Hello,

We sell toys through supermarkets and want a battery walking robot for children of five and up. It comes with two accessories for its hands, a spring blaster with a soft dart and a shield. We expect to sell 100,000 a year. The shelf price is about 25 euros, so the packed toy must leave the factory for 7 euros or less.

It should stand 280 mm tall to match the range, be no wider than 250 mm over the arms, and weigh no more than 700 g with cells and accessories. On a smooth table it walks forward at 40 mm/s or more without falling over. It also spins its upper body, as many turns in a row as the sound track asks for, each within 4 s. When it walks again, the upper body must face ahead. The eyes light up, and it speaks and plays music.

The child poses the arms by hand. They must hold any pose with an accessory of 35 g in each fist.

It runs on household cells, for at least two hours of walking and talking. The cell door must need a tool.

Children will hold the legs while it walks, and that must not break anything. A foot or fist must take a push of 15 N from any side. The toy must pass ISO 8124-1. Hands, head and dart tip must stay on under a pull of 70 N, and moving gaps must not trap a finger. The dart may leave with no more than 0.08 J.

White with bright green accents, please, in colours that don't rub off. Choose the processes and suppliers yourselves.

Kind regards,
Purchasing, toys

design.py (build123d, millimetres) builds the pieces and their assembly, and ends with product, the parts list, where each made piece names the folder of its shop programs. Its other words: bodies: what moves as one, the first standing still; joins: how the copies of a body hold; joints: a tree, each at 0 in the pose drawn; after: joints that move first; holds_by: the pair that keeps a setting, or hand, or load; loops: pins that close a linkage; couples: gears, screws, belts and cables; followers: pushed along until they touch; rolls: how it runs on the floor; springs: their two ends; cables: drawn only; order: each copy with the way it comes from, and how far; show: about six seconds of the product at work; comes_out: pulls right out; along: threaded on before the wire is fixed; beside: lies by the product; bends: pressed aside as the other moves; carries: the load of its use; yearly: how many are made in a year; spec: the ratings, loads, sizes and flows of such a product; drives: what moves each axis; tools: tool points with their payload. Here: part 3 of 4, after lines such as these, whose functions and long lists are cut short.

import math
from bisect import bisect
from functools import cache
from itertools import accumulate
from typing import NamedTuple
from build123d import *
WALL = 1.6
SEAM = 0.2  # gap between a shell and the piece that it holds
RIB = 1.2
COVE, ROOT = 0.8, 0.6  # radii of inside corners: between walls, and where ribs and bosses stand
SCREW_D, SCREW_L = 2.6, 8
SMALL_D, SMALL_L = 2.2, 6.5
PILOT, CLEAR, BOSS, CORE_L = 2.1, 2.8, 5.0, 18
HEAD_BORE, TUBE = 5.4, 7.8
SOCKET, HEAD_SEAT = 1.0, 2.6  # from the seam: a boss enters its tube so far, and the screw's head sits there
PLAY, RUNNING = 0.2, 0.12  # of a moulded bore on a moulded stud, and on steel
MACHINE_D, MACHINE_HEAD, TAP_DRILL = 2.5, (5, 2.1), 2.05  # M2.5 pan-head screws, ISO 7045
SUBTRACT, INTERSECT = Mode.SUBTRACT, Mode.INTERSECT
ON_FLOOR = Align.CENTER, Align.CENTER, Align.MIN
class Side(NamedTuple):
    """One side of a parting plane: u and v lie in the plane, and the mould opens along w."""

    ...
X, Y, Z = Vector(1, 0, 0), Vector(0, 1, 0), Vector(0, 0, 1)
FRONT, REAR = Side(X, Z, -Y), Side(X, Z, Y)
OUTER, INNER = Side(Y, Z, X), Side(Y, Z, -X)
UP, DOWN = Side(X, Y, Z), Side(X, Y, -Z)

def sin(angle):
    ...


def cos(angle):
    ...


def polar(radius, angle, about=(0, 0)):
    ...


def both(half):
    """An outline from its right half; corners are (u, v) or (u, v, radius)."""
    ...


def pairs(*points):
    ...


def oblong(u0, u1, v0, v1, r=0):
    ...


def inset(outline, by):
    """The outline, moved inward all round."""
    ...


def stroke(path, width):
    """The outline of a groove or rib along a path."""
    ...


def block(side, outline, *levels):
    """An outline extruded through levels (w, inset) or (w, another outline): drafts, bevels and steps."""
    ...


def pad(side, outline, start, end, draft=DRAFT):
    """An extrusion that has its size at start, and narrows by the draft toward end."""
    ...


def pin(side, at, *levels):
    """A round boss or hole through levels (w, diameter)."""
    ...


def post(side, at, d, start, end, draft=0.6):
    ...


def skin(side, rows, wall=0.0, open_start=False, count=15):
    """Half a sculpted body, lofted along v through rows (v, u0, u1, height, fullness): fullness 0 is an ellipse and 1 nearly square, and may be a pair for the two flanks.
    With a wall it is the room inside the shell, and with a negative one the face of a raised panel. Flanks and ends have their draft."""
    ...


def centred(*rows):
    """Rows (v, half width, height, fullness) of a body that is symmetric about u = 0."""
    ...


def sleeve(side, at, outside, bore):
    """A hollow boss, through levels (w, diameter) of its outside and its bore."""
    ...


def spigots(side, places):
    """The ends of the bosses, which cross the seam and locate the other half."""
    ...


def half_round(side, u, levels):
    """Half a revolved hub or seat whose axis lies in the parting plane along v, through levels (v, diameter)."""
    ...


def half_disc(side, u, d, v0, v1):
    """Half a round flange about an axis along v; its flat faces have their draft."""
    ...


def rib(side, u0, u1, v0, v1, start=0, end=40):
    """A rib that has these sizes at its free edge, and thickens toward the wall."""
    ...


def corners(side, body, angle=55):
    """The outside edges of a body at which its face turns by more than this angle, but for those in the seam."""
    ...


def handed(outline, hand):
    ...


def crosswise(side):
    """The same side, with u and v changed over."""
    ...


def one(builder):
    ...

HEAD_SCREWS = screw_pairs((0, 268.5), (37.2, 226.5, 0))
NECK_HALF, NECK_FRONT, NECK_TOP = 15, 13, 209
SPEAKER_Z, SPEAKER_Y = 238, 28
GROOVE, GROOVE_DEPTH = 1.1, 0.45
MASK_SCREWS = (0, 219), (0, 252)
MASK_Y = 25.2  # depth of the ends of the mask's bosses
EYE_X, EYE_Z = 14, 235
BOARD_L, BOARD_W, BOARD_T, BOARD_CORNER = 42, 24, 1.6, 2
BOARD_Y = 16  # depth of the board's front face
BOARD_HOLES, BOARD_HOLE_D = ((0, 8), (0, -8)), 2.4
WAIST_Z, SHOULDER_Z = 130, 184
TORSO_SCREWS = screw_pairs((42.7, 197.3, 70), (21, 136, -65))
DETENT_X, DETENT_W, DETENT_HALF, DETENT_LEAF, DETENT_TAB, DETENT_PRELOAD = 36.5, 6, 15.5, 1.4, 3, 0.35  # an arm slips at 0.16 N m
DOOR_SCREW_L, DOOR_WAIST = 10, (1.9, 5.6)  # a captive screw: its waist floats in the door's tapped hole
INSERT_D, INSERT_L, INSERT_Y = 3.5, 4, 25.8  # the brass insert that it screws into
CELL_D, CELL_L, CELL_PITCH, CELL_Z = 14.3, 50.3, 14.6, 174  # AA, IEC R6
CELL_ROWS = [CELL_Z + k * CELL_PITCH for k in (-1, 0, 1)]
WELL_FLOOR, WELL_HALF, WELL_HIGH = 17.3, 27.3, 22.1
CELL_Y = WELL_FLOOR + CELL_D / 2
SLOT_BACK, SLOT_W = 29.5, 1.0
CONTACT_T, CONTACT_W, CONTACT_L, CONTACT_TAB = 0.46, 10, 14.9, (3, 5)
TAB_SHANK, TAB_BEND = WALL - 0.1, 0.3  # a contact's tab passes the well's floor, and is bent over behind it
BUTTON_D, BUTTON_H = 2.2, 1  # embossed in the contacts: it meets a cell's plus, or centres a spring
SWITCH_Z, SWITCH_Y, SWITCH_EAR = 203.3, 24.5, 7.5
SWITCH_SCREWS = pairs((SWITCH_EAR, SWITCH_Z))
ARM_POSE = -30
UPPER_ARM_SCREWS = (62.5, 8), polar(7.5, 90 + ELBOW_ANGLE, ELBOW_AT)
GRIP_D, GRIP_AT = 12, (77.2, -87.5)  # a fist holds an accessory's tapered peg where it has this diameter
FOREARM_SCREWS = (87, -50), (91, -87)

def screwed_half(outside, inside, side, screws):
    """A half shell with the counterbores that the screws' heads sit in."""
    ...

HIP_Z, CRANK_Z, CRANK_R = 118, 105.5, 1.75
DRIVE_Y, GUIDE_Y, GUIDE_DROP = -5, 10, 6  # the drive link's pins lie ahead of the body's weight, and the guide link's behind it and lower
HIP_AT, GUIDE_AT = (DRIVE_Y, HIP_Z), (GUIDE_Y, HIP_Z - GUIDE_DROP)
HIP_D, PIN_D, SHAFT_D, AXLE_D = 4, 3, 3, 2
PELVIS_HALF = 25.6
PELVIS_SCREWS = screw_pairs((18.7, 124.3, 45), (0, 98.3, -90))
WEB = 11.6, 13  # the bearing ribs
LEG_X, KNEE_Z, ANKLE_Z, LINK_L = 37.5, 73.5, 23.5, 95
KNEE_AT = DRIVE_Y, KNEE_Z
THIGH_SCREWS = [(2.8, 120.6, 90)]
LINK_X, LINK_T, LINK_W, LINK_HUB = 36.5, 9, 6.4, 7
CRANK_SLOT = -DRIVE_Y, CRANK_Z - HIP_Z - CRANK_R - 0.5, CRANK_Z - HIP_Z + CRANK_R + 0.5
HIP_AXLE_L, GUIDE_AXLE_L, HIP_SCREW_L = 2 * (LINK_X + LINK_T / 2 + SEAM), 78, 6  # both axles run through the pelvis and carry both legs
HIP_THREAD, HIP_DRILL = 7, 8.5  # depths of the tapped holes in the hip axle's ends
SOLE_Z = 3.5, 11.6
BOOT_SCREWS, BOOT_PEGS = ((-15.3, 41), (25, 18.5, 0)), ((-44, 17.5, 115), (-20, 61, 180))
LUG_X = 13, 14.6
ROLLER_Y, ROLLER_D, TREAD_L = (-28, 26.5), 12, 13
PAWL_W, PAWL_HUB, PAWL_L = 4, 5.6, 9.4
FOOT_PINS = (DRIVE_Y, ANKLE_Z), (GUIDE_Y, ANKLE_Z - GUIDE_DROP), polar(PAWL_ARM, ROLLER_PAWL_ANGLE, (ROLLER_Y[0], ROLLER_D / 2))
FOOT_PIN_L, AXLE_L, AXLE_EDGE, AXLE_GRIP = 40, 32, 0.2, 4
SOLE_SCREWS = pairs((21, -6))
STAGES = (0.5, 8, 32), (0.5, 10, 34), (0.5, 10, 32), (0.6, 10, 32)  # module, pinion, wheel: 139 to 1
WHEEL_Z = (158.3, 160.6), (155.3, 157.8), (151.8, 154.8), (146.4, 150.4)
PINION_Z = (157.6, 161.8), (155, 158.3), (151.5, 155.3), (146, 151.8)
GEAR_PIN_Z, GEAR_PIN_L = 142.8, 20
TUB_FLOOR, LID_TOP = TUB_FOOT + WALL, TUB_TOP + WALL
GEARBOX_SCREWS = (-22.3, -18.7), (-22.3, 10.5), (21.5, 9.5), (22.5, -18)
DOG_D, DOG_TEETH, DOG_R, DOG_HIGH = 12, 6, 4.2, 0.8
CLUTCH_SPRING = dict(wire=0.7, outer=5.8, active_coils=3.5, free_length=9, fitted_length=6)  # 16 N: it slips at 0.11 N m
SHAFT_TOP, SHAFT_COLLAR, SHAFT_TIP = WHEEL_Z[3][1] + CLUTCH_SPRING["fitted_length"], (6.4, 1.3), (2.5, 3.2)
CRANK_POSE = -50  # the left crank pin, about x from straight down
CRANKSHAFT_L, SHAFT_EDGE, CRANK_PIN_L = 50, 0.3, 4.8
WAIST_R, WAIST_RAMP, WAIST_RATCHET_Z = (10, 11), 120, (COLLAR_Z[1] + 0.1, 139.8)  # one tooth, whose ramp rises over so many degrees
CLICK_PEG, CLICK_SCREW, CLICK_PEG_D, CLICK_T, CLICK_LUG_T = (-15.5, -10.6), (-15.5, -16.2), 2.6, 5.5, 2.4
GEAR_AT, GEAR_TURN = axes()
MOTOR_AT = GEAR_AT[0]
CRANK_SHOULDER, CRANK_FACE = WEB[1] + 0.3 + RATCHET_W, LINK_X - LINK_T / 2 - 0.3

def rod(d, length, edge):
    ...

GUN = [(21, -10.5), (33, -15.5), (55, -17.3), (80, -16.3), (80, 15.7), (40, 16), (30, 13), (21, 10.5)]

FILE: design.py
GUN_FACE = [(23.5, -6), (34, -10), (55, -11.5), (79.7, -11.5), (79.7, 11), (41, 11), (31, 8.5), (23.5, 6)]
GUN_HALF, GUN_BEVEL = 12.3, 6.5
GUN_SCREWS = (11, 0), (82.7, 14.3), (82.7, -14.3)
GUN_LUG_HIGH = 8
GUN_BOUNDS = oblong(0, GUN[3][0] + 0.95, -20, 20)  # the core of the barrel's seat ends here
GUN_FLANK, GUN_FAIRING = (26, 77), 20  # inside, the kinks of its flanks have this radius
GUN_ROOT = 0.5  # where ribs and walls stand on its floor

GUN_RAIL = [(84, -11.4), (99, -11.4), (97, -15), (84, -15.6)]
GUN_SIGHT = [(41, 14), (43.5, 25, 1), (51, 25, 1), (54.5, 14)]
GUN_STRAKE = [(29, -7), (35, -12.6), (77, -13), (77, -10), (43, -10), (39, -5.5)]
GRIP_X, GRIP_END = 46, -52
TAIL_D, CAP_END_D, TAIL_L = 14, 17.2, 19
TAIL_END = WALL + 0.6  # leaves room in the cap for the gates' stubs
BUTTON_X, BUTTON_SIZE, BUTTON_TOP, BUTTON_TRAVEL = 61, (15, 9), 16.3, 1.7
BEZEL, BEZEL_TOP = oblong(BUTTON_X - 12.5, BUTTON_X + 12.5, -8.3, 8.3, 7), 14.2
LATCH_T, LATCH_HALF, LATCH_FOOT = 3, 6, -6.2
DART_D, DART_NECK, DART_X, DART_TIP_D, DART_TIP_X = 4.4, 2.6, (36, 142), 10, (130, 147)
DART_SPARE = 1  # a dart can be pushed in so far past its catch
DART_EYE = oblong(131.5, 138.5, -0.8, 0.8, 0.7)  # the tip is moulded over the shaft, and through this eye
PLUNGER_D, PLUNGER_L, PLUNGER_FLOOR, PLUNGER_STROKE = 7.4, 7, 1.5, 16
LAUNCH_SPRING = dict(wire=0.45, outer=5, active_coils=18, free_length=37, fitted_length=17)  # 4.8 N loaded, 0.05 J
MANDREL_D, MANDREL_L, PLUNGER_BORE = 3.5, LAUNCH_SPRING["fitted_length"] - DART_SPARE - 0.5, 5.55  # the plunger's stem in the spring, and its cup round it
BUTTON_SPRING = dict(wire=0.35, outer=3.6, active_coils=3, free_length=5.7, fitted_length=4.5)
SPRING_SEAT_X = DART_X[0] - PLUNGER_FLOOR - LAUNCH_SPRING["fitted_length"]
BARREL = (70.6, 19), (80.1, 19), (80.3, 20), (100, 20), (100.5, 21.2), (104, 21.2), (105.5, 16.8), (124, 16.3), (125, 13.4), (128.5, 13), (129, 7)
BARREL_BORE = (BARREL[0][0], 16), (99, 15.4), (104, 13), (122, 12.4), (126.5, DART_D + 0.3), (129, DART_D + 0.3)
BARREL_FLANGE, BARREL_FLANGE_HALF = oblong(76.6, 78.25, -13, 13), 3
SADDLE_X = 71  # the barrel's rear seat
FLUTE_T, FLUTE_BORE = (1.1, 2), (DART_D + 1.4, DART_D + 0.4)  # ribs in the barrel lead the dart: rear and front
BARREL_SIGHT = [(90, 8), (90, 12.3), (93, 12.3), (94, 13.3), (102, 13.3), (104, 8)]


def along_x(side, levels):
    return half_round(crosswise(side), 0, levels)


def barrel_seat(side, grow=0.0):
    return along_x(side, [(x, BARREL[0][1] + 0.1 + grow) for x in (SADDLE_X - 0.5, 81)])


def bezel(wall):
    return block(UP, inset(BEZEL, wall), (GUN_BEVEL, 0), (GUN_HALF - wall, 0.1), (BEZEL_TOP - wall, 1))


def gun_body(side, wall, outline=GUN, face=GUN_FACE):
    return block(side, inset(outline, wall), (0, 0), (GUN_BEVEL - wall / 2, 0.14), (GUN_HALF - wall, inset(face, wall * 0.9 + 0.1 * bool(wall))))


def gun_hollow(side):
    """The room in the body, with its flanks faired and the edges of their bevels rounded."""
    flank = lambda x: GUN_FLANK[0] < x < GUN_FLANK[1]
    body = gun_body(side, WALL, *([(u, v, GUN_FAIRING * flank(u)) for u, v in outline] for outline in (GUN, GUN_FACE)))
    return body.fillet(COVE, [edge for edge in corners(side, body, 30) if flank((edge @ 0.5).X)])


@cache
def gun_form(side, wall=0.0):
    with BuildPart() as form:
        add(gun_hollow(side) if wall == WALL else gun_body(side, wall))
        add(along_x(side, [(TAIL_END + wall, 0.4), (TAIL_END + 0.15 + wall, TAIL_D - 1.6 - 2 * wall), (TAIL_END + 0.7 + wall, TAIL_D - 0.35 - 2 * wall), (TAIL_L, TAIL_D - 2 * wall), (25, TAIL_D - 2 * wall)]))
        add(half_round(side, GRIP_X, [(GRIP_END - 0.1 + wall, 0.4), (GRIP_END + wall, GRIP_D - 4 - wall), (GRIP_END + 1 + wall, GRIP_D - 0.3 - 2 * wall), (-8, GRIP_D + 0.6 - 2 * wall)]))
        if side == UP and wall != WALL:
            add(bezel(wall))
        if wall == WALL:
            add(barrel_seat(side))
    return one(form)


def gun_outside(side):
    with BuildPart() as outside:
        add(gun_form(side))
        add(half_disc(crosswise(side), 0, CAP_END_D + 1.4, TAIL_L + 0.1, 23))
        add([post(side, p, TUBE + 0.2, 0, GUN_LUG_HIGH) for p in GUN_SCREWS[1:]])
        add([pad(side, GUN_RAIL, 0, 2.2), pad(side, GUN_SIGHT, 0, 2.2), pad(side, GUN_STRAKE, 0, GUN_HALF - 0.6 if side == DOWN else GUN_HALF + 0.7)])
    return outside


def gun_room(side):
    channel = PLUNGER_D / 2 + 0.15
    stop = DART_X[0] + PLUNGER_STROKE
    with BuildPart() as ribs:
        add([rib(side, SPRING_SEAT_X - 1, stop - 2, *sorted((way * (channel + 0.1), way * (channel + 0.1 + RIB)))) for way in (1, -1)])
        add(rib(side, 26, stop - 2, -RIB / 2, RIB / 2, channel))
        add(rib(side, SPRING_SEAT_X - 1.6, SPRING_SEAT_X - 0.05, -8, 8))
        add([rib(side, 76.6, 80, *sorted((way * 11, way * 12.2)), BARREL_FLANGE_HALF + 0.05) for way in (1, -1)])  # keep the barrel from turning
        add(rib(side, SADDLE_X, SADDLE_X + RIB, -18, 18) - barrel_seat(side))
        guides = (BUTTON_X - LATCH_T / 2 - PLAY - RIB, BUTTON_X + LATCH_T / 2 + PLAY) if side == DOWN else ()
        add([rib(side, x, x + RIB, -LATCH_HALF, LATCH_HALF) for x in (stop, *guides)])  # the first stops the plunger, and holds the dart down on its catch
        add(along_x(side, [(stop - 1, DART_D + 0.3), (70, DART_D + 0.3)]), mode=SUBTRACT)
        if side == DOWN:
            add([rib(side, guides[0] + 0.5, guides[1] + 0.5, *sorted((way * 3.6, way * (3.6 + RIB))), BUTTON_TRAVEL - LATCH_FOOT) for way in (1, -1)])  # stop the button
            add(post(side, (BUTTON_X, 0), BUTTON_SPRING["outer"] + 0.5, 0, 20), mode=SUBTRACT)
    with BuildPart() as room:
        add(gun_form(side, WALL))
        add([rib(side, SPRING_SEAT_X - 1, 24, *sorted((way * (channel + 0.7), way * 12))) for way in (1, -1)], mode=SUBTRACT)
        add(ribs, mode=SUBTRACT)
        fillet([e for e in corners(side, room.part) if abs((e @ 0.5).dot(side.w) - GUN_HALF + WALL) < 0.01], GUN_ROOT)
        if side == UP:
            add(bezel(WALL) - ribs.part)
    return room


def button_outline(grow=0.0):
    return oblong(BUTTON_X - BUTTON_SIZE[0] / 2 - grow, BUTTON_X + BUTTON_SIZE[0] / 2 + grow, -BUTTON_SIZE[1] / 2 - grow, BUTTON_SIZE[1] / 2 + grow, 4 + grow)


@cache
def make_blaster_top():
    with BuildPart() as half:
        add(screwed_half(gun_outside(UP), gun_room(UP), UP, GUN_SCREWS))
        add(pad(UP, button_outline(SEAM), BEZEL_TOP - 2, BEZEL_TOP, 0), mode=SUBTRACT)
    return one(half)


@cache
def make_blaster_bottom():
    with BuildPart() as half:
        add(gun_outside(DOWN))
        add(gun_room(DOWN), mode=SUBTRACT)
        add(post(DOWN, GUN_SCREWS[0], BOSS, 0, TAIL_D / 2 - 1.2, -0.6))
        add([post(DOWN, p, PILOT, 0, 5.95 if k == 0 else GUN_LUG_HIGH - WALL) for k, p in enumerate(GUN_SCREWS)], mode=SUBTRACT)
        add(spigots(DOWN, GUN_SCREWS))
    return one(half)


def barrel_bore(grow=0.0):
    return pin(OUTER, (0, 0), *((x, d + grow) for x, d in BARREL_BORE))


@cache
def make_barrel():
    ends = BARREL_BORE[0][0], BARREL_BORE[-2][0]
    with BuildPart() as hollow:
        add(barrel_bore())
        for side in OUTER, crosswise(OUTER):
            add([block(side, None, *((x, handed(oblong(d / 2, 10, -t / 2, t / 2), hand)) for x, t, d in zip(ends, FLUTE_T, FLUTE_BORE))) for hand in (1, -1)], mode=SUBTRACT)
    with BuildPart() as barrel:
        add(pin(OUTER, (0, 0), *BARREL))
        for side in UP, DOWN:
            add([pad(side, BARREL_FLANGE, 0, BARREL_FLANGE_HALF), pad(side, BARREL_SIGHT, 0, 2)])
            add(pad(side, oblong(110, 120, -0.7, 0.7), 10, 7.6, 2), mode=SUBTRACT)
        add(hollow, mode=SUBTRACT)
    return one(barrel)


@cache
def make_blaster_cap():
    with BuildPart() as cap:
        add(pin(OUTER, (0, 0), (0, CAP_END_D - 3.4), (1.4, CAP_END_D - 1), (6, CAP_END_D - 0.9), (6.3, CAP_END_D - 0.3), (TAIL_L, CAP_END_D)))
        add(pin(OUTER, (0, 0), (WALL, TAIL_D - 1.6), (2.2, TAIL_D - 0.25), (TAIL_L, TAIL_D + 0.1)), mode=SUBTRACT)
        add(post(UP, GUN_SCREWS[0], HEAD_BORE, 5, 10, -0.6), mode=SUBTRACT)
    return one(cap)


@cache
def make_release_button():
    """The dart passes the window in its blade, whose lower edge catches the dart's neck."""
    catch, shoulder, wide = -DART_NECK / 2, BEZEL_TOP - WALL, DART_D / 2 + 0.3
    with BuildPart() as button:
        for side in OUTER, INNER:
            blade = side._replace(origin=X * BUTTON_X)
            add(pad(blade, oblong(-LATCH_HALF, LATCH_HALF, LATCH_FOOT, shoulder, 0.6), 0, LATCH_T / 2, 0.6))
            add(block(blade, None, *((w, oblong(-half, half, shoulder - 0.2 + 0.015 * w, BUTTON_TOP - drop, 0.6)) for w, half, drop in ((0, 4.5, 0), (3.8, 4.43, 0.1), (5.5, 3.9, 0.2), (6.8, 2.7, 0.35), (7.45, 1.2, 0.5)))))
        add(pin(UP, (BUTTON_X, 0), (LATCH_FOOT + 0.5, 2.6), (LATCH_FOOT - 1, 2.6), (LATCH_FOOT - 1.4, 1.8)))
        window = lambda low: oblong(-wide, wide, low, wide + BUTTON_TRAVEL, 1)
        add(block(OUTER._replace(origin=X * BUTTON_X), None, (-LATCH_T / 2, window(catch)), (0, window(catch)), (LATCH_T / 2, window(catch - 0.9))), mode=SUBTRACT)
    return one(button)


@cache
def make_plunger():
    """Its stem keeps the slender launch spring straight and centred on its seat."""
    tip = PLUNGER_FLOOR + MANDREL_L
    with BuildPart() as plunger:
        add(post(INNER, (0, 0), PLUNGER_D - 0.15, 0, PLUNGER_L, -0.6))
        add(post(INNER, (0, 0), PLUNGER_BORE, PLUNGER_FLOOR, PLUNGER_L, -0.6), mode=SUBTRACT)
        add(pin(INNER, (0, 0), (PLUNGER_FLOOR, MANDREL_D), (tip - 1.5, MANDREL_D - 0.28), (tip, MANDREL_D - 1.4)))
    return one(plunger)


@cache
def make_dart_shaft():
    neck = BUTTON_X - LATCH_T / 2, BUTTON_X + LATCH_T / 2 + DART_SPARE
    with BuildPart() as shaft:
        add(pin(OUTER, (0, 0), (DART_X[0], 2.2), (DART_X[0] + 2.5, DART_D), (neck[0], DART_D), (neck[0], DART_NECK), (neck[1], DART_NECK), (neck[1] + 1, DART_D), (DART_X[1] - 0.5, DART_D), (DART_X[1], DART_D - 1)))
        add([pad(side, DART_EYE, 0, DART_D, -2) for side in (UP, DOWN)], mode=SUBTRACT)
    return one(shaft)


@cache
def make_dart_tip():
    r, (start, end) = DART_TIP_D / 2, DART_TIP_X
    with BuildPart() as tip:
        with BuildSketch():
            with BuildLine():
                side = Polyline((start, 0), (start + 0.1, r), (end - 7, r - 0.2))
                nose = Spline(side @ 1, (end - 1.9, r - 1.5), (end, 0), tangents=((1, -0.02), (0, -1)))
                Line(nose @ 1, side @ 0)
            make_face()
        revolve(axis=Axis.X)
        add(make_dart_shaft(), mode=SUBTRACT)
    return one(tip)


# ---------------------------------------------------------------- shield: its point lies at -y, its face looks up
SHIELD = both([(6, -70, 4), (26, -48, 12), (33, -17), (37.3, -9, 4), (38.7, 8, 40), (37, 36, 10), (28, 54.5, 1.5), (25, 52.5), (22, 59, 3), (9, 65), (5.5, 70, 2)])
SHIELD_ROWS = centred((-78, 21, 2.5, 0), (-60, 31, 5.8, 0), (-35, 38, 9, 0), (0, 41.5, 11, 0), (35, 41, 10.3, 0), (60, 35, 7.5, 0), (78, 24, 4, 0))
SHIELD_FACE = both([(0, -63, 1), (20.5, -40, 20), (25.5, -21), (45, -13), (45, 75)])
SHIELD_BOSS = both([(0, -32, 1), (22, -6, 2), (23, 10, 2), (18, 18), (15.5, 38, 2), (0, 56, 1)])
SHIELD_CROWN = both([(0, -22, 1), (12.5, -4.5, 2), (13.3, 34, 2), (0, 52, 1)])
SHIELD_TRIM = both([(4.5, 59), (17.5, 49.5), (21, 31), (25, 26), (24, 51), (20.5, 57.7), (8, 63.7), (4.8, 68.7)])
SHIELD_LINE = [(1.2, 47), (10.5, 33), (9.7, -3), (1.2, -17)]
SHIELD_STUDS, SHIELD_STUD_D = pairs((11.5, -36)), 8.5
SHIELD_RIVETS, SHIELD_RIVET_D = pairs((32.5, -1)), 4
SHIELD_PEG_AT, SHIELD_PEG_L, SHIELD_PEG_END = (0, 14), 32, 11.2


def shield_room(wall):
    return [skin(UP, SHIELD_ROWS, wall - high, count=9) & pad(UP, inset(outline, wall), 0, 20) for high, outline in ((0.3, SHIELD), (2.1, SHIELD_BOSS))]


@cache
def make_shield():
    layer = lambda high, outline: skin(UP, SHIELD_ROWS, -high, count=9) & pad(UP, outline, 0, 20)
    with BuildPart() as shield:
        add(layer(1, SHIELD))
        add(pad(UP, oblong(-50, 50, -80, -10), 1, 20, 0) - pad(UP, SHIELD_FACE, 0.5, 21) - skin(UP, SHIELD_ROWS, count=9), mode=SUBTRACT)
        add([layer(2, SHIELD_BOSS), layer(1.9, SHIELD_TRIM)])
        add(layer(2.7, SHIELD_CROWN))
        add([pad(UP, handed(stroke(SHIELD_LINE, 1.3), hand), 7, 20, -0.6) - skin(UP, SHIELD_ROWS, -2.15, count=9) for hand in (1, -1)], mode=SUBTRACT)
        studs = [pin(UP, (u, v), (5, SHIELD_STUD_D + 0.2), (10.2, SHIELD_STUD_D), (10.8, SHIELD_STUD_D - 1.2)) - pad(UP, stroke([(u - 2, v - 2), (u + 2, v + 2)], GROOVE), 11, 10.3) for u, v in SHIELD_STUDS]
        add(studs + [pin(UP, p, (5, SHIELD_RIVET_D + 0.1), (8.9, SHIELD_RIVET_D), (9.3, SHIELD_RIVET_D - 1)) for p in SHIELD_RIVETS])
        add(shield_room(WALL), mode=SUBTRACT)
        add(sleeve(UP, SHIELD_PEG_AT, [(12.4, GRIP_D + 0.8), (0.8 - SHIELD_PEG_L, GRIP_D - 0.25), (-SHIELD_PEG_L, SHIELD_PEG_END)], [(12.4, GRIP_D - 3.6), (-SHIELD_PEG_L, GRIP_D - 2.8)]))
    return one(shield)


# ---------------------------------------------------------------- bought parts and springs
MOTOR_D, MOTOR_FLATS, MOTOR_BODY, MOTOR_CAP, MOTOR_TABS = 20, 15, 25, 5, 3  # size 130
MOTOR_SHAFT_L, MOTOR_NOSE = 38, 9.4  # its shaft runs right through, and stands so far ahead of its face
MOTOR_BOSS, MOTOR_BOSS_H, MOTOR_TAIL, MOTOR_TAB_X = 6.15, 1.6, (10, 2.3), 6.6
SPEAKER_D, SPEAKER_H, SPEAKER_RIM, SPEAKER_TRAY, SPEAKER_FLOOR, SPEAKER_CUP = 28, 5, 2, 2.6, 22, 13.5
SWITCH_BODY, SWITCH_FRAME, SWITCH_LEVER, SWITCH_TRAVEL, SWITCH_PITCH = (10.6, 5.7, 5), (19.5, 0.5), (3.6, 9), 3.5, 3
CELL_SPRING = dict(wire=0.45, outer=5.2, active_coils=4, free_length=11, fitted_length=round(2 * (SLOT_BACK - CONTACT_T) - BUTTON_H - CELL_L, 2))  # 4 N on a cell
SOCKET_FLOOR, PLUG_GRIP, LAMP_PITCH = 1.5, 0.04, 2.54
HANGING = Align.CENTER, Align.CENTER, Align.MAX


class Connector(NamedTuple):
    """A socket on the board, and its height with the plug in it."""

    at: tuple
    pins: int
    pitch: float
    hole: float
    size: tuple
    mated: float

    def row(self):
        """The places of its pins, from its middle."""
        return [((k - (self.pins - 1) / 2) * self.pitch, 0) for k in range(self.pins)]


SOCKETS = {  # no two are alike, so that no lead fits the wrong one
    "supply": Connector((-16.2, 7.6), 2, 2.5, 1, (7.4, 5.75, 7), 9.8),  # JST XH
    "motor": Connector((11, 8.3), 2, 2, 0.75, (5.9, 4.5, 6), 8),  # JST PH
    "speaker": Connector((15.5, -8.3), 2, 1.5, 0.73, (4.5, 3.5, 4.5), 5.6),  # JST ZH
    "switch": Connector((-15.5, -8.3), 3, 2, 0.75, (7.9, 4.5, 6), 8),  # JST PH; its middle pin is idle
}


def coil(spring):
    with BuildPart() as tube:
        Cylinder(spring["outer"] / 2, spring["fitted_length"], align=ON_FLOOR)
        Cylinder(spring["outer"] / 2 - spring["wire"], spring["fitted_length"], align=ON_FLOOR, mode=SUBTRACT)
    return one(tube)


def make_clutch_spring():
    return coil(CLUTCH_SPRING)


def make_cell_spring():
    return coil(CELL_SPRING)


def make_launch_spring():
    return coil(LAUNCH_SPRING)


def make_button_spring():
    return coil(BUTTON_SPRING)


def pan_screw(r, high, shank):
    """A pan head with a cross recess, over a shank of corners (radius, z) from its tip up."""
    with BuildPart() as screw:
        with BuildSketch(Plane.XZ):
            Polygon((0, shank[0][1]), *shank, (r, 0), (r, 0.58 * high), (0.67 * r, high), (0, high), align=None)
        revolve(axis=Axis.Z)
        with Locations((0, 0, high)):
            for turn in 0, 90:
                Box(r, r / 4, high / 2, rotation=(0, 0, turn), align=HANGING, mode=SUBTRACT)
    return one(screw)


def tapping_screw(d, length):
    return pan_screw(0.945 * d, 0.83 * d, [(0.1 * d, -length), (d / 2, 0.8 * d - length), (d / 2, 0)])


def machine_screw(length, *waist):
    r = MACHINE_D / 2
    return pan_screw(MACHINE_HEAD[0] / 2, MACHINE_HEAD[1], [(r - 0.3, -length), (r, 0.3 - length), *(waist or [(r, 0)])])


@cache
def make_hip_screw():
    return machine_screw(HIP_SCREW_L)


def make_door_screw():
    d, length = DOOR_WAIST
    return machine_screw(DOOR_SCREW_L, (MACHINE_D / 2, -length), (d / 2, 0.3 - length), (d / 2, 0))


def make_insert():
    with BuildPart() as insert:
        Cylinder(INSERT_D / 2, INSERT_L, align=HANGING)
        Cylinder(MACHINE_D / 2, INSERT_L, align=HANGING, mode=SUBTRACT)
    return one(insert)


@cache
def make_screw():
    return tapping_screw(SCREW_D, SCREW_L)


@cache
def make_small_screw():
    return tapping_screw(SMALL_D, SMALL_L)


def make_foot_pin():
    return rod(PIN_D, FOOT_PIN_L, 0.3)


def make_axle():
    return rod(AXLE_D, AXLE_L, AXLE_EDGE)


def make_gear_pin():
    return rod(AXLE_D, GEAR_PIN_L, 0.2)


def make_cell():
    with BuildPart() as cell:
        Cylinder(CELL_D / 2, CELL_L - 1.2, align=ON_FLOOR)
        fillet(cell.edges().filter_by(GeomType.CIRCLE), 0.45)
        Cylinder(2.55, CELL_L, align=ON_FLOOR)
    return one(cell)


def make_motor():
    with BuildPart() as motor:
        for less, top, length in (0, 0, MOTOR_BODY - MOTOR_CAP), (1, MOTOR_CAP - MOTOR_BODY, MOTOR_CAP):  # can and end cap
            with BuildSketch(Plane.XY.offset(top)):
                Circle((MOTOR_D - less) / 2)
                Rectangle(MOTOR_D + 1, MOTOR_FLATS - less, mode=INTERSECT)
            extrude(amount=-length)
        fillet(motor.faces().sort_by(Axis.Z)[-1].edges(), 0.9)
        Cylinder(MOTOR_BOSS / 2, MOTOR_BOSS_H, align=ON_FLOOR)
        with Locations((0, 0, -MOTOR_BODY)):
            Cylinder(MOTOR_TAIL[0] / 2, MOTOR_TAIL[1], align=HANGING)
            with Locations((-MOTOR_TAB_X, 0), (MOTOR_TAB_X, 0)):
                Box(0.4, 2, MOTOR_TABS, align=HANGING)  # terminals
        Cylinder(AXLE_D / 2 + 0.02, 2 * MOTOR_SHAFT_L, mode=SUBTRACT)
    return one(motor)


def make_motor_shaft():
    with BuildPart() as shaft:
        with Locations((0, 0, MOTOR_NOSE)):
            Cylinder(AXLE_D / 2, MOTOR_SHAFT_L, align=HANGING)
        chamfer(shaft.edges().filter_by(GeomType.CIRCLE), 0.2)
    return one(shaft)


def make_speaker():
    r = SPEAKER_D / 2
    with BuildPart() as speaker:
        with BuildSketch(Plane.XZ):  # dome, cone, rim, basket and magnet
            Polygon((0, -0.8), (4.8, -1.8), (r - SPEAKER_RIM - 1, -0.4), (r - SPEAKER_RIM, -0.6), (r - SPEAKER_RIM, 0), (r, 0), (r, -1.1), (r - 2.3, -1.1), (SPEAKER_FLOOR / 2, -SPEAKER_TRAY - 0.5), (SPEAKER_CUP / 2, -SPEAKER_TRAY - 0.5), (SPEAKER_CUP / 2, -SPEAKER_H), (0, -SPEAKER_H), align=None)
        revolve(axis=Axis.Z)
        with Locations((0, -(SPEAKER_FLOOR + SPEAKER_CUP) / 4, -SPEAKER_TRAY - 0.5)):
            Box(5, 3.6, 0.8, align=HANGING)  # solder pads
    return one(speaker)


def make_switch():
    with BuildPart() as switch:
        Box(*SWITCH_BODY, align=HANGING)
        Box(SWITCH_FRAME[0], SWITCH_BODY[1], SWITCH_FRAME[1], align=HANGING)
        Box(SWITCH_LEVER[0] + SWITCH_TRAVEL, SWITCH_LEVER[0] + 0.1, 2, align=HANGING, mode=SUBTRACT)
        with Locations((-SWITCH_EAR, 0), (SWITCH_EAR, 0)):
            Cylinder(1.2, 2, mode=SUBTRACT)
        with Locations(*[(k * SWITCH_PITCH, 0, -SWITCH_BODY[2]) for k in (-1, 0, 1)]):
            Box(0.4, 1.5, 3, align=HANGING)  # solder tags
    return one(switch)


def make_switch_lever():
    with BuildPart() as lever:
        with Locations((0, 0, -1.95)):
            Box(SWITCH_LEVER[0], SWITCH_LEVER[0], SWITCH_LEVER[1] + 1.95, align=ON_FLOOR)
    return one(lever)


def make_lamp():
    with BuildPart() as lamp:
        Cylinder(2.9, 1, align=ON_FLOOR)
        Cylinder(2.5, 6.1, align=ON_FLOOR)
        with Locations((0, 0, 6.1)):
            Sphere(2.5, arc_size1=0, align=ON_FLOOR)
        with Locations((-LAMP_PITCH / 2, 0), (LAMP_PITCH / 2, 0)):
            Box(0.5, 0.5, 4, align=HANGING)
    return one(lamp)


def make_socket(kind):
    length, width, height = kind.size
    with BuildPart() as socket:
        Box(length, width, height, align=ON_FLOOR)
        with Locations((0, 0, SOCKET_FLOOR)):
            Box(length - 1, width - 1, height, align=ON_FLOOR, mode=SUBTRACT)
            with Locations((0, width / 2)):
                Box(1.2, 2, height, align=ON_FLOOR, mode=SUBTRACT)  # keyway
        with Locations(*kind.row()):
            Box(0.5, 0.5, 3, align=HANGING)
    return one(socket)


def make_plug(kind):
    length, width, _ = kind.size
    with BuildPart() as plug:
        with Locations((0, 0, SOCKET_FLOOR)):
            Box(length - 1 + PLUG_GRIP, width - 1, kind.mated - SOCKET_FLOOR, align=ON_FLOOR)
            with Locations((0, width / 2 - 0.5)):
                Box(1.1, 1, kind.mated - SOCKET_FLOOR, align=ON_FLOOR)  # key
    return one(plug)


def make_board():
    with BuildPart() as board:
        with BuildSketch():
            RectangleRounded(BOARD_L, BOARD_W, BOARD_CORNER)
            with Locations(*BOARD_HOLES):
                Circle(BOARD_HOLE_D / 2, mode=SUBTRACT)
            with Locations(*[(hand * EYE_X + way * LAMP_PITCH / 2, 0) for hand in (1, -1) for way in (1, -1)]):
                Circle(0.45, mode=SUBTRACT)
            for kind in SOCKETS.values():
                with Locations(kind.at), Locations(*kind.row()):
                    Circle(kind.hole / 2, mode=SUBTRACT)
        extrude(amount=BOARD_T)
    return one(board)


HANDS = 1, -1
SIDE_NAME = {1: "left", -1: "right"}


def facing(side, at, w):
    """A place whose z points along the side's w."""
    return Plane(side.at(*at[:2], w), side.u, side.w).location


def about_x(at, angle):
    return Location(at, (angle, 0, 0))


def turned_for(hand):
    return Rot(0, 0, 0 if hand > 0 else 180)


ARM = about_x((0, 0, SHOULDER_Z), ARM_POSE)
CRANK_TURN = {1: CRANK_POSE, -1: CRANK_POSE + 180}
CRANK_REACH = {hand: polar(CRANK_R, turn, (HIP_Z - CRANK_Z, -DRIVE_Y)) for hand, turn in CRANK_TURN.items()}  # a crank's pin, under and behind the hip
SWING = {hand: math.degrees(math.atan2(back, down) - math.asin(CRANK_SLOT[0] / math.hypot(back, down))) for hand, (down, back) in CRANK_REACH.items()}
FOOT = {hand: Pos(hand * LEG_X, LINK_L * sin(SWING[hand]), HIP_Z - LINK_L * cos(SWING[hand]) - ANKLE_Z) for hand in HANDS}
KNEE = {hand: FOOT[hand].position + OUTER.at(*KNEE_AT) for hand in HANDS}
THIGH = {hand: about_x(KNEE[hand], math.degrees(math.atan2(KNEE[hand].Y - DRIVE_Y, HIP_Z - KNEE[hand].Z))) * Pos(-OUTER.at(*KNEE_AT)) for hand in HANDS}
CRANK_AXIS = about_x((0, 0, CRANK_Z), CRANK_POSE) * Rot(0, 90, 0)
SIDEWAYS = {1: OUTER, -1: INNER}
GEAR = [Location((*at, z), (0, 0, turn)) for at, turn, z in zip(GEAR_AT, GEAR_TURN, (PINION_Z[0][0], *(z[0] for z in WHEEL_Z)))]
MOTOR = about_x((*MOTOR_AT, LID_TOP), 180)
BOARD = about_x((0, -BOARD_Y, EYE_Z), -90)
SWITCH = about_x((0, SWITCH_Y, SWITCH_Z), -90)
SPEAKER = Location((0, SPEAKER_Y, SPEAKER_Z), (-90, 0, 180))
CELL_PLUS = 1, -1, 1  # the end at which each cell has its plus, from the lowest up
BLASTER = Location((-105, -450, GUN_HALF), (0, 0, 60))
SHIELD_TILT = math.degrees(math.atan2(SHIELD_PEG_L, SHIELD_PEG_AT[1] - SHIELD_PEG_END / 2 - SHIELD[0][1]))
SHIELD_PLACE = Location((-25, -440, 0), (0, 0, -40)) * Rot(SHIELD_TILT, 0, 0) * Pos(0, -SHIELD[0][1], 0)


def contact_place(end, rows):
    return Plane((end * SLOT_BACK, CELL_Y, (CELL_ROWS[rows[0]] + CELL_ROWS[rows[-1]]) / 2), Z * end, X * -end).location


def cell_place(row):
    end = CELL_PLUS[row]
    return facing(SIDEWAYS[end], (CELL_Y, CELL_ROWS[row]), SLOT_BACK - CONTACT_T - BUTTON_H - CELL_L)


def screws_of(place, side, spots, hand=1):
    """Screws in counterbores; a right-hand piece has them mirrored."""
    side = Side(*(Vector(hand * a.X, a.Y, a.Z) for a in side))
    return [place * facing(side, p, HEAD_SEAT) for p in spots]


SCREWS = {
    "head": screws_of(Location(), REAR, HEAD_SCREWS),
    "mask": [facing(REAR, p, WALL - MASK_Y) for p in MASK_SCREWS],
    "torso": screws_of(Location(), REAR, TORSO_SCREWS),
    "gearbox": [facing(UP, p, LID_TOP) for p in GEARBOX_SCREWS],
    "click": [facing(DOWN, CLICK_SCREW, CLICK_LUG_T - WAIST_RATCHET_Z[1])],
    "pelvis": screws_of(Location(), REAR, PELVIS_SCREWS),
    **{f"{SIDE_NAME[hand]} arm": screws_of(ARM, REAR, UPPER_ARM_SCREWS, hand) for hand in HANDS},
    **{f"{SIDE_NAME[hand]} forearm": screws_of(ARM, REAR, FOREARM_SCREWS, hand) for hand in HANDS},
    **{f"{SIDE_NAME[hand]} thigh": screws_of(THIGH[hand], INNER, THIGH_SCREWS, hand) for hand in HANDS},
    **{f"{SIDE_NAME[hand]} boot": screws_of(FOOT[hand], INNER, BOOT_SCREWS, hand) for hand in HANDS},
    "blaster": screws_of(BLASTER, UP, GUN_SCREWS),
}
SMALL_SCREWS = {
    "board": [BOARD * Pos(*p, BOARD_T) for p in BOARD_HOLES],
    "switch": [facing(FRONT, p, SWITCH_FRAME[1] - SWITCH_Y) for p in SWITCH_SCREWS],
    **{f"{SIDE_NAME[hand]} sole": [FOOT[hand] * facing(DOWN, p, -SOLE_Z[0] - 0.2) for p in SOLE_SCREWS] for hand in HANDS},
}


# ---------------------------------------------------------------- the product
WHITE, LIME, DARK, GREY, BLACK = "#f1efea plastic", "#92cc14 plastic", "#2e2e2c plastic", "#4a4a4c plastic", "black plastic"
LIGHT_GREY, NATURAL = "#7c7e88 plastic", "#ece8dc plastic"
POM, SPRING_STEEL, PIN_STEEL = "acetal (POM)", "spring steel", "cold-heading steel C10C"
LIMB_SHELLS = {"arm": (("front", "rear"), LIME), "forearm": (("front", "rear"), DARK), "thigh": (("outer", "inner"), WHITE), "boot": (("outer", "inner"), WHITE)}
MOTOR_NAME = "brushed DC motor 130, 4.5 V, 10000 rpm unloaded, 1.2 A at stall, with knurled shaft"
SWITCH_NAME = "slide switch SPDT SS12F15 with screw ears, 10.6 x 5.7, 3.5 mm travel, 0.5 A"
RATIO = math.prod(large / small for _, small, large in STAGES)
MOTOR_TORQUE, MOTOR_RPM, STAGE_YIELD, CLUTCH_SLIP = 0.0009, 8000, 0.92, 0.11  # N m and rpm under load
TORQUE = MOTOR_TORQUE * RATIO * STAGE_YIELD ** len(STAGES)  # at the upright shaft
LEFT, RIGHT, AHEAD, BEHIND, ABOVE, BELOW = [1, 0, 0], [-1, 0, 0], [0, -1, 0], [0, 1, 0], [0, 0, 1], [0, 0, -1]


def made(material, finish, *names, **more):
    return {name: {"folder": name.lower().replace(" ", "_"), "material": material, "finish": finish, **more} for name in names}


def thread(male, start, end):
    return {"male": male, "d": MACHINE_D, "pitch": 0.45, "from": [0, 0, start], "to": [0, 0, end]}


def copies(name, *numbers):
    return [f"{name}-{k}" for k in numbers or (1,)]


def ones(*names):
    return [f"{name}-1" for name in names]


def shells(hand, limb):
    return [f"{SIDE_NAME[hand].title()} {limb} {half}-1" for half in LIMB_SHELLS[limb][0]]


def screws(*keys):
    """The copies of the screws that close these places."""
    named = [(key, f"{kind}-{k + 1}") for kind, table in (("Screw", SCREWS), ("Small screw", SMALL_SCREWS)) for k, key in enumerate(key for key, places in table.items() for _ in places)]
    return [name for key, name in named if key in keys]


def of_limb(hand, name, count=1):
    """The left limb has the first copies of a piece, and the right limb the next."""
    return copies(name, *(k + 1 + count * (hand < 0) for k in range(count)))


def point(place, x=0, y=0, z=0):
    return [round(c, 3) for c in (place * Pos(x, y, z)).position]


def way(place, direction):
    return [round(c, 5) for c in (place * Pos(*direction)).position - place.position]


def hinge(name, on, at, axis=LEFT, **more):
    return {"name": name, "type": "hinge", "on": on, "moves": more.pop("moves", name), "at": list(at), "axis": axis, **more}


def put(names, start=None, travel=30, **more):
    return {"put": [names] if isinstance(names, str) else names, **({"from": start, "travel": travel} if start else {}), **more}


def group(name, *steps):
    return {"group": name, "steps": list(steps)}


def limb_bodies(hand):
    side = SIDE_NAME[hand]
    rollers = zip(("front", "rear"), *(of_limb(hand, name, 2) for name in ("Roller", "Tread", "Axle")))
    return {
        f"{side} arm": [*shells(hand, "arm"), *shells(hand, "forearm"), *of_limb(hand, "Detent drum"), *screws(f"{side} arm", f"{side} forearm")],
        f"{side} drive link": ones(f"{side.title()} drive link"),
        f"{side} guide link": of_limb(hand, "Guide link"),
        f"{side} thigh": [*shells(hand, "thigh"), *screws(f"{side} thigh")],
        f"{side} boot": [*shells(hand, "boot"), *(c for name, count in (("Knee plate", 1), ("Ankle cap", 2), ("Sole", 1), ("Sole plate", 1), ("Foot pin", 3)) for c in of_limb(hand, name, count)), *screws(f"{side} boot", f"{side} sole")],
        f"{side} pawl": of_limb(hand, "Pawl"),
        **{f"{side} {end} roller": names for end, *names in rollers},
    }


def limb_joins(hand):
    (outer, inner), caps = shells(hand, "boot"), of_limb(hand, "Ankle cap", 2)[::hand]
    pressed = [(*of_limb(hand, "Crank"), "Crankshaft-1")]
    pressed += [pair for name in ("Axle", "Tread") for pair in zip(of_limb(hand, name, 2), of_limb(hand, "Roller", 2))]
    return [*([*pair, "press"] for pair in pressed), [caps[0], outer, "glue"], [caps[1], inner, "glue"]]

def limb_joints(hand):
    side, foot = SIDE_NAME[hand], FOOT[hand]
    return [
        hinge(f"{side} shoulder", "torso", (hand * DETENT_X, 0, SHOULDER_Z), moves=f"{side} arm", holds_by=of_limb(hand, "Detent ring") + of_limb(hand, "Detent drum")),
        hinge(f"{side} hip", "pelvis", (hand * LINK_X, *HIP_AT), moves=f"{side} drive link"),
        hinge(f"{side} guide link", "pelvis", (hand * LINK_X, *GUIDE_AT)),
        hinge(f"{side} ankle", f"{side} drive link", point(foot, 0, *FOOT_PINS[0]), moves=f"{side} boot"),
        hinge(f"{side} knee", f"{side} boot", point(foot, 0, *KNEE_AT), moves=f"{side} thigh"),
        hinge(f"{side} pawl", f"{side} boot", point(foot, LUG_X[0] - PAWL_L / 2, *FOOT_PINS[2]), range=PAWL_LIFT),
        *(hinge(f"{side} {end} roller", f"{side} boot", point(foot, 0, y, ROLLER_D / 2)) for end, y in zip(("front", "rear"), ROLLER_Y)),
    ]


def limb_loops(hand):
    side = SIDE_NAME[hand]
    return [
        {"between": [f"{side} drive link", "crankshaft"], "type": "slot", "at": point(about_x((0, 0, CRANK_Z), CRANK_TURN[hand]), hand * (CRANK_FACE + CRANK_PIN_L / 2), 0, -CRANK_R), "axis": LEFT, "along": way(Rot(SWING[hand], 0, 0), ABOVE)},
        {"between": [f"{side} guide link", f"{side} boot"], "at": point(FOOT[hand], 0, *FOOT_PINS[1]), "axis": LEFT},
        {"between": [f"{side} thigh", f"{side} drive link"], "type": "slot", "at": [hand * (PELVIS_HALF + 3), *HIP_AT], "axis": LEFT, "along": way(THIGH[hand], ABOVE)},
    ]


def leg_steps(hand):
    side, out, inward = SIDE_NAME[hand], [hand, 0, 0], [-hand, 0, 0]
    rollers = list(zip(("front", "rear"), *(of_limb(hand, name, 2) for name in ("Roller", "Tread", "Axle"))))
    caps, (ankle_pin, guide_pin, pawl_pin) = of_limb(hand, "Ankle cap", 2), of_limb(hand, "Foot pin", 3)
    return [
        *(group(f"{side} {end} roller", put(roller), put(tread, RIGHT), put(axle, RIGHT, 35)) for end, roller, tread, axle in rollers),
        group(
            f"{side} leg",
            put(of_limb(hand, "Sole")),
            *(put(f"@{side} {end} roller", BELOW, 15) for end, *_ in rollers),
            put(of_limb(hand, "Sole plate"), BELOW, 15),
            put(screws(f"{side} sole"), BELOW, 15),
            *(step for name, foot_pin in ((of_limb(hand, "Pawl"), pawl_pin), (ones(f"{side.title()} drive link"), ankle_pin), (of_limb(hand, "Guide link"), guide_pin)) for step in (put(name, ABOVE), put(foot_pin, out, 45))),
            put(shells(hand, "thigh")[1], inward, 50),
            put(shells(hand, "thigh")[0], out),
            put(screws(f"{side} thigh"), inward),
            put(shells(hand, "boot")[0], out, 40),
            put(of_limb(hand, "Knee plate"), inward, 20),
            put(shells(hand, "boot")[1], inward, 40),
            put(screws(f"{side} boot"), inward, 40),
            put(caps[0], LEFT, 15),
            put(caps[1], RIGHT, 15),
        ),
    ]


def arm_steps(hand):
    side, ahead, behind = SIDE_NAME[hand], way(ARM, AHEAD), way(ARM, BEHIND)
    closing = [step for limb in ("arm", "forearm") for step in (put(shells(hand, limb)[0], ahead), put(shells(hand, limb)[1], behind), put(screws(f"{side} {limb}"), behind))]
    return group(f"{side} arm", put(shells(hand, "arm")[0]), *closing[1:], *(put(of_limb(hand, name), [-hand, 0, 0], 15) for name in ("Detent drum", "Detent ring")))


def wire(colour, *points):
    """A lead of 26 AWG in the torso and the head."""
    spots = [Vector(*p) for p in points]
    ways = [(spots[min(k + 1, len(spots) - 1)] - spots[max(k - 1, 0)]).normalized() for k in range(len(spots))]
    return {"d": 1, "finish": f"{colour} plastic", "through": [["torso", [round(c, 2) for c in p], [round(c, 3) for c in w]] for p, w in zip(spots, ways)]}


def to_plug(name, pole):
    kind = SOCKETS[name]
    x, y, z = point(BOARD, kind.at[0] + pole * kind.row()[-1][0], kind.at[1], BOARD_T + kind.mated)
    return (x, y + 3, z), (x, y, z)


def service_loop(x, y, top):
    """Slack in the head, so that its halves part far enough to pull the plugs."""
    return [(x * 0.6, y + 9, 226), (x, y + 15, top - 12), (x, y + 9, top), (x, y + 2, top - 11)]


def through_neck(x, y):
    return [(x, y, NECK_TOP + rise) for rise in (-5, 0, 5)]


TAB_X, TAB_Y = SLOT_BACK + 1.5, WELL_FLOOR - TAB_SHANK - TAB_BEND - CONTACT_T
TAG_Y, TERMINAL_Z = SWITCH_Y - SWITCH_BODY[2] - 3, LID_TOP + MOTOR_BODY + MOTOR_TABS
CONTACT_COPIES = "Single contact-1", "Bridge contact-1", "Bridge contact-2", "Single contact-2"
SOCKET_COPIES, PLUG_COPIES = ones("Large socket", "Socket", "Small socket", "Wide socket"), ones("Large plug", "Plug", "Small plug", "Wide plug")
SOCKET_AT = {name: BOARD * Pos(*kind.at, BOARD_T) for name, kind in SOCKETS.items()}
CELL_SPRING_SEATS = "Bridge contact-2", "Bridge contact-1", "Single contact-2"
GEAR_BODIES = "rotor", "first gear", "second gear", "third gear", "output gear"
PINIONS, WHEELS = ones("Motor pinion", "First gear", "Second gear", "Third gear"), ones("First gear", "Second gear", "Third gear", "Output gear")
MUZZLE = way(BLASTER, LEFT)
DOOR_OPEN, PAWL_LIFT, BACKSTOP_LIFT = 25, [-13, 1], [-51, 1]  # a pawl's tail meets the sole, and the backstop meets a screw's tube
PULL, SIDE_PUSH = 70, 15  # N: the tension test of toy standards, and a child's push on a foot or fist

product = {
    "name": "Walking toy robot with blaster and shield",
    "yearly": 100000,
    "pieces": {
        **made("ABS", WHITE, "Head front", "Head rear", "Torso front", "Torso rear", "Battery door", "Pelvis front", "Pelvis rear", "Sole plate", "Blaster top", "Blaster bottom", "Shield"),
        **{name: piece for limb, (_, finish) in LIMB_SHELLS.items() for hand in HANDS for name, piece in made("ABS", finish, *(c[:-2] for c in shells(hand, limb))).items()},
        **made("ABS", LIME, "Yoke", "Belly arc", "Knee plate", "Ankle cap"),
        **made("ABS", GREY, "Pelvis plate", "Sole"),
        **made("ABS", LIGHT_GREY, "Barrel", "Blaster cap"),
        **made("ABS", BLACK, "Eye mask", "Gearbox tub", "Gearbox lid"),
        **made("PC", "#140c0c clear", "Visor"),
        **made("PC", "#e0301e plastic", "Eye lens"),
        **made("TPE", GREY, "Fin"),
        **made("PP", WHITE, "Dart shaft"),
        **made("TPE", WHITE, "Dart tip"),
        **made("TPE", "black rubber", "Tread"),
        **made(POM, BLACK, "Left drive link", "Right drive link", "Guide link"),
        **made(POM, NATURAL, "Motor pinion", "Second gear", "Output gear", "Mitre gear", "Roller", "Plunger"),
        **made("PA6-GF30", BLACK, "Crank"),
        **made("PA6", NATURAL, "First gear", "Third gear", "Upright mitre gear", "Clutch dog", "Pawl", "Detent drum", "Waist ratchet"),
        **made(POM, NATURAL, "Detent ring", "Waist click", flexible=True),
        **made(POM, "#2fa63c plastic", "Release button"),
        **made("bolt steel 23MnB4", "nickel", "Guide axle"),
        **made(PIN_STEEL, "nickel", "Upright shaft", "Crankshaft", "Axle"),
        **made(PIN_STEEL, "nickel", "Hip axle", threads=[thread(False, face, face + way * HIP_THREAD) for face, way in ((0, 1), (HIP_AXLE_L, -1))]),
        **made("steel DC01", "nickel", "Single contact", "Bridge contact", set=True),
        **made(SPRING_STEEL, "steel", "Clutch spring", "Launch spring", "Button spring"),
        **made(SPRING_STEEL, "nickel", "Cell spring"),
        **made("FR4", "green", "Board"),
        "Screw": {"bought": f"TAPPING {SCREW_D}x{SCREW_L}"},
        "Small screw": {"bought": f"TAPPING {SMALL_D}x{SMALL_L}"},
        "Hip screw": {"bought": f"ISO7045 M{MACHINE_D}x{HIP_SCREW_L}"},
        "Door screw": {"bought": f"captive pan-head screw M{MACHINE_D} x {DOOR_SCREW_L}, cross recess, waisted shank", "finish": "zinc steel", "material": "steel", "grams": 0.5, "threads": [thread(True, -DOOR_WAIST[1], -DOOR_SCREW_L)]},
        "Door insert": {"bought": f"INSERT M{MACHINE_D}x{INSERT_L}"},
        "Foot pin": {"bought": f"ISO2338 {PIN_D}x{FOOT_PIN_L}"},
        "Gear pin": {"bought": f"ISO2338 {AXLE_D}x{GEAR_PIN_L}"},
        "Cell": {"bought": "CELL AA"},
        "Eye lamp": {"bought": "LED 5", "finish": "red"},
        "Motor": {"bought": MOTOR_NAME, "finish": "zinc steel", "material": "steel", "grams": 16.6},
        "Motor shaft": {"bought": MOTOR_NAME, "finish": "steel", "material": "steel", "grams": 0.27},
        "Speaker": {"bought": "toy loudspeaker with a film cone, 28 mm, 8 ohm, 0.5 W", "finish": "zinc steel", "material": "steel", "grams": 5.5},
        "Switch": {"bought": SWITCH_NAME, "finish": "zinc steel", "material": "steel", "grams": 0.9},
        "Switch lever": {"bought": SWITCH_NAME, "finish": "red plastic", "material": "PA6", "grams": 0.15},
        "Socket": {"bought": "JST PH socket B2B-PH-K, 2 pins, 2 A", "finish": NATURAL, "material": "PA6", "grams": 0.12},
        "Plug": {"bought": "JST PH plug PHR-2, 2 pins, 2 A", "finish": NATURAL, "material": "PA6", "grams": 0.1},
        "Large socket": {"bought": "JST XH socket B2B-XH-A, 2 pins, 3 A", "finish": NATURAL, "material": "PA6", "grams": 0.22},
        "Large plug": {"bought": "JST XH plug XHP-2, 2 pins, 3 A", "finish": NATURAL, "material": "PA6", "grams": 0.2},
        "Small socket": {"bought": "JST ZH socket B2B-ZR, 2 pins, 1 A", "finish": NATURAL, "material": "PA6", "grams": 0.06},
        "Small plug": {"bought": "JST ZH plug ZHR-2, 2 pins, 1 A", "finish": NATURAL, "material": "PA6", "grams": 0.04},
        "Wide socket": {"bought": "JST PH socket B3B-PH-K, 3 pins, 2 A", "finish": NATURAL, "material": "PA6", "grams": 0.16},
        "Wide plug": {"bought": "JST PH plug PHR-3, 3 pins, 2 A", "finish": NATURAL, "material": "PA6", "grams": 0.13},
    },
    "bodies": {
        "pelvis": [*ones("Pelvis front", "Pelvis rear", "Pelvis plate", "Waist ratchet", "Hip axle", "Guide axle"), *copies("Hip screw", 1, 2), *screws("pelvis")],
        "torso": [
            *ones("Torso front", "Torso rear", "Yoke", "Belly arc", "Battery door", "Door screw", "Door insert", "Switch", "Gearbox tub", "Gearbox lid", "Motor", "Waist click", "Head front", "Head rear", "Visor", "Eye mask", "Eye lens", "Board", "Speaker"),
            *CONTACT_COPIES,
            *(c for name in ("Detent ring", "Fin", "Eye lamp") for c in copies(name, 1, 2)),
            *(c for name in ("Cell", "Cell spring", "Gear pin") for c in copies(name, 1, 2, 3)),
            *SOCKET_COPIES,
            *PLUG_COPIES,
            *screws("head", "mask", "torso", "gearbox", "click", "board", "switch"),
        ],
        "rotor": ones("Motor shaft", "Motor pinion"),
        **{body: [wheel] for body, wheel in zip(GEAR_BODIES[1:], WHEELS)},
        "upright shaft": ones("Upright shaft", "Clutch dog", "Clutch spring", "Upright mitre gear"),
        "crankshaft": [*ones("Crankshaft", "Mitre gear"), *copies("Crank", 1, 2)],
        "backstop": ["Pawl-3"],
        **limb_bodies(1),
        **limb_bodies(-1),
        "switch": ["Switch lever-1"],
        "button": ["Release button-1"],
        "plunger": ["Plunger-1"],
        "dart": ones("Dart shaft", "Dart tip"),
    },
    "joins": [
        *limb_joins(1),
        *limb_joins(-1),
        *([*ones(a, b), "press"] for a, b in (("Motor pinion", "Motor shaft"), ("Clutch dog", "Upright shaft"), ("Mitre gear", "Crankshaft"), ("Upright mitre gear", "Upright shaft"), ("Door insert", "Torso rear"))),
        *([gear_pin, "Gearbox tub-1", "press"] for gear_pin in copies("Gear pin", 1, 2, 3)),
        *([name, "Torso rear-1", "stake"] for name in CONTACT_COPIES),
        [*ones("Dart tip", "Dart shaft"), "overmould"],
        *([*ones(a, b), "glue"] for a, b in (("Yoke", "Torso front"), ("Belly arc", "Torso front"), ("Pelvis plate", "Pelvis front"), ("Speaker", "Head rear"), ("Eye lens", "Eye mask"), ("Blaster cap", "Blaster bottom"))),
        *([spring, seat, "solder"] for spring, seat in zip(copies("Cell spring", 1, 2, 3), CELL_SPRING_SEATS)),
        *([part, "Board-1", "solder"] for part in copies("Eye lamp", 1, 2) + SOCKET_COPIES),
        *([*pair, "press"] for pair in zip(PLUG_COPIES, SOCKET_COPIES)),  # a friction lock, pulled by hand
    ],
    "joints": [
        hinge("stride", "pelvis", (0, 0, CRANK_Z), moves="crankshaft"),
        hinge("waist", "pelvis", (0, 0, WAIST_Z), ABOVE, moves="torso", holds_by=ones("Waist click", "Waist ratchet")),
        hinge("upright shaft", "pelvis", (0, 0, WAIST_Z), ABOVE),
        *(hinge(body, "torso", point(place), ABOVE) for body, place in zip(GEAR_BODIES, GEAR)),
        hinge("backstop", "pelvis", (-WEB[1] - PAWL_L / 2, *GUIDE_AT), range=BACKSTOP_LIFT),
        *limb_joints(1),
        *limb_joints(-1),
        {"name": "switch", "type": "slide", "on": "torso", "moves": "switch", "at": point(SWITCH), "axis": LEFT, "range": [-SWITCH_TRAVEL, 0], "holds_by": ones("Switch", "Switch lever")},
        {"name": "button", "type": "slide", "on": "pelvis", "moves": "button", "at": point(BLASTER, BUTTON_X), "axis": BELOW, "range": [0, BUTTON_TRAVEL]},
        {"name": "dart", "type": "slide", "on": "pelvis", "moves": "dart", "at": point(BLASTER, BUTTON_X), "axis": MUZZLE, "range": [0, DART_TIP_X[0] - DART_X[0]], "after": {"button": BUTTON_TRAVEL}, "comes_out": True},
        {"name": "plunger", "type": "slide", "on": "pelvis", "moves": "plunger", "at": point(BLASTER, DART_X[0]), "axis": MUZZLE, "range": [0, PLUNGER_STROKE]},
    ],
    "loops": [*limb_loops(1), *limb_loops(-1), {"between": ["output gear", "upright shaft"], "at": point(GEAR[4], DOG_R, 0, DOG_HIGH / 2), "axis": ABOVE}],
    "couples": [
        {"follows": "upright shaft", "drive": "stride", "ratio": -1, "between": ones("Upright mitre gear", "Mitre gear")},
        *({"follows": GEAR_BODIES[k], "drive": GEAR_BODIES[k + 1], "ratio": -STAGES[k][2] / STAGES[k][1], "between": [PINIONS[k], WHEELS[k]]} for k in (3, 2, 1, 0)),
    ],
    "followers": [
        *({"joint": f"{SIDE_NAME[hand]} pawl", "between": [*of_limb(hand, "Pawl"), of_limb(hand, "Roller", 2)[0]], "toward": 1} for hand in HANDS),
        {"joint": "backstop", "between": ["Pawl-3", "Crank-2"], "toward": 1},
        {"joint": "plunger", "between": ones("Plunger", "Dart shaft"), "toward": 1},
    ],
    "bends": [ones("Waist click", "Waist ratchet"), *(of_limb(hand, "Detent ring") + of_limb(hand, "Detent drum") for hand in HANDS)],
    "springs": [
        *({"copy": f"Cell spring-{row + 1}", "from": ["torso", point(cell_place(row), z=-CELL_SPRING["fitted_length"])], "to": ["torso", point(cell_place(row))]} for row in range(3)),
        {"copy": "Clutch spring-1", "from": ["output gear", [0, 0, WHEEL_Z[3][1]]], "to": ["upright shaft", [0, 0, SHAFT_TOP]]},
        {"copy": "Launch spring-1", "from": ["pelvis", point(BLASTER, SPRING_SEAT_X)], "to": ["plunger", point(BLASTER, SPRING_SEAT_X + LAUNCH_SPRING["fitted_length"])]},
        {"copy": "Button spring-1", "from": ["pelvis", point(BLASTER, BUTTON_X, 0, WALL - GUN_HALF)], "to": ["button", point(BLASTER, BUTTON_X, 0, LATCH_FOOT)]},
    ],
    "rolls": {"along": AHEAD, "wheels": [[f"{SIDE_NAME[hand]} {end} roller", tread] for hand in HANDS for end, tread in zip(("front", "rear"), of_limb(hand, "Tread", 2))]},
    "beside": ones("Shield", "Blaster bottom"),
    # Forward, the motor turns the torso back until the click meets the snail's tooth, and then turns the cranks.
    # The controller pulses the motor to a mean of 1.5 V (20 rpm) for the first 4 s of each walk, so that the torso lands gently on that tooth, and for each spin.
    "drives": [{"joint": "stride", "by": ones("Motor", "Motor shaft"), "rated": round(TORQUE * STAGE_YIELD, 3), "peak": CLUTCH_SLIP, "speed": round(6 * MOTOR_RPM / RATIO)}],
    "tools": [{"on": shells(hand, "forearm")[0], "at": point(ARM, hand * GRIP_AT[0], 0, GRIP_AT[1]), "payload_kg": 0.035} for hand in HANDS],
    # Rail: 4.5 V from three AA cells, 0.5 A walking and talking and 1.4 A at the motor's start, by the red and black leads to the board's resettable fuse and its 4 A main MOSFET.
    # Stop: the slide switch, by the green pair, works that MOSFET's gate (0.05 mA), and so cuts the whole rail.
    # Motor: the board's H-bridge of four 4 A MOSFETs, by the yellow and blue leads. Speaker: the voice chip's bridge output, by the white pair. Eye lamps: soldered to the board.
    # Plugs: XH for the supply, PH of two pins for the motor and of three for the switch, and ZH for the speaker.
    # Cells, motor and board all turn with the torso, so that no lead crosses a joint. There are no brakes, encoders or sensors.
    "cables": [
        wire("red", (TAB_X, TAB_Y, CELL_ROWS[0]), (31.3, 12, 160), (32, 11.5, 164), (31.5, 12, 172), (29.5, 11, 182), (22, 7, 192), (10, 2, 196), *through_neck(2.4, 0), *service_loop(-13, 2, 252), *to_plug("supply", 1)),
        *(wire("green", (x, TAG_Y, SWITCH_Z), (x, 12, SWITCH_Z), ((x + 1.2 * pole) / 2, 6, 201.5), *through_neck(1.2 * pole, 2.1), *service_loop(-7 + pole, -3, 258), *to_plug("switch", pole)) for pole, x in ((1, SWITCH_PITCH), (-1, 0))),
        wire("black", (-TAB_X, TAB_Y, CELL_ROWS[2]), (-28, 9, 189), (-20, 5, 192.5), (-9, 1, 195), *through_neck(-2.4, 0), *service_loop(-16, 0, 250), *to_plug("supply", -1)),
        *(wire(colour, (x, MOTOR_AT[1], TERMINAL_Z), (x, MOTOR_AT[1] + 1.5, TERMINAL_Z + 2.5), ((2 * x + lane[0]) / 3, -3.5, 197), *through_neck(*lane), *service_loop(15.5 + 1.5 * pole, 1 - pole, 249), *to_plug("motor", pole)) for colour, pole, lane in (("yellow", 1, (1.2, -2.1)), ("blue", -1, (-1.2, -2.1))) for x in [MOTOR_AT[0] + pole * MOTOR_TAB_X]),
        *(wire("white", point(SPEAKER, -1.5 * pole, -(SPEAKER_FLOOR + SPEAKER_CUP) / 4, -SPEAKER_TRAY - 1.3), (1.5 * pole, 19, 229), (1.5 * pole, 9, 222.5), (1.5 * pole, 3, 232), (1.5 * pole, 14, 248), (5 + 1.5 * pole, 8, 258), (12 + 1.2 * pole, 0, 253), *to_plug("speaker", pole)) for pole in (1, -1)),
    ],
    "order": [
        group("clutch", put("Upright shaft-1"), *(put(name, BELOW, 55) for name in ones("Clutch spring", "Output gear", "Clutch dog"))),
        group("motor", put(ones("Motor", "Motor shaft")), put("Motor pinion-1", BELOW, 10)),
        group(
            "gearbox",
            put("Gearbox tub-1"),
            put(copies("Gear pin", 1, 2, 3), ABOVE),
            put("@clutch", ABOVE, 60),
            *(put(name, ABOVE) for name in (*WHEELS[2::-1], "Gearbox lid-1", screws("gearbox"), "@motor")),
            *(put(name, BELOW, 35) for name in ("Waist click-1", screws("click"), "Waist ratchet-1", "Upright mitre gear-1")),
        ),
        *leg_steps(1),
        *leg_steps(-1),
        *(group(f"contact {k + 1}", put(seat), put(f"Cell spring-{k + 1}", [end, 0, 0], 10)) for k, (seat, end) in enumerate(zip(CELL_SPRING_SEATS, CELL_PLUS))),
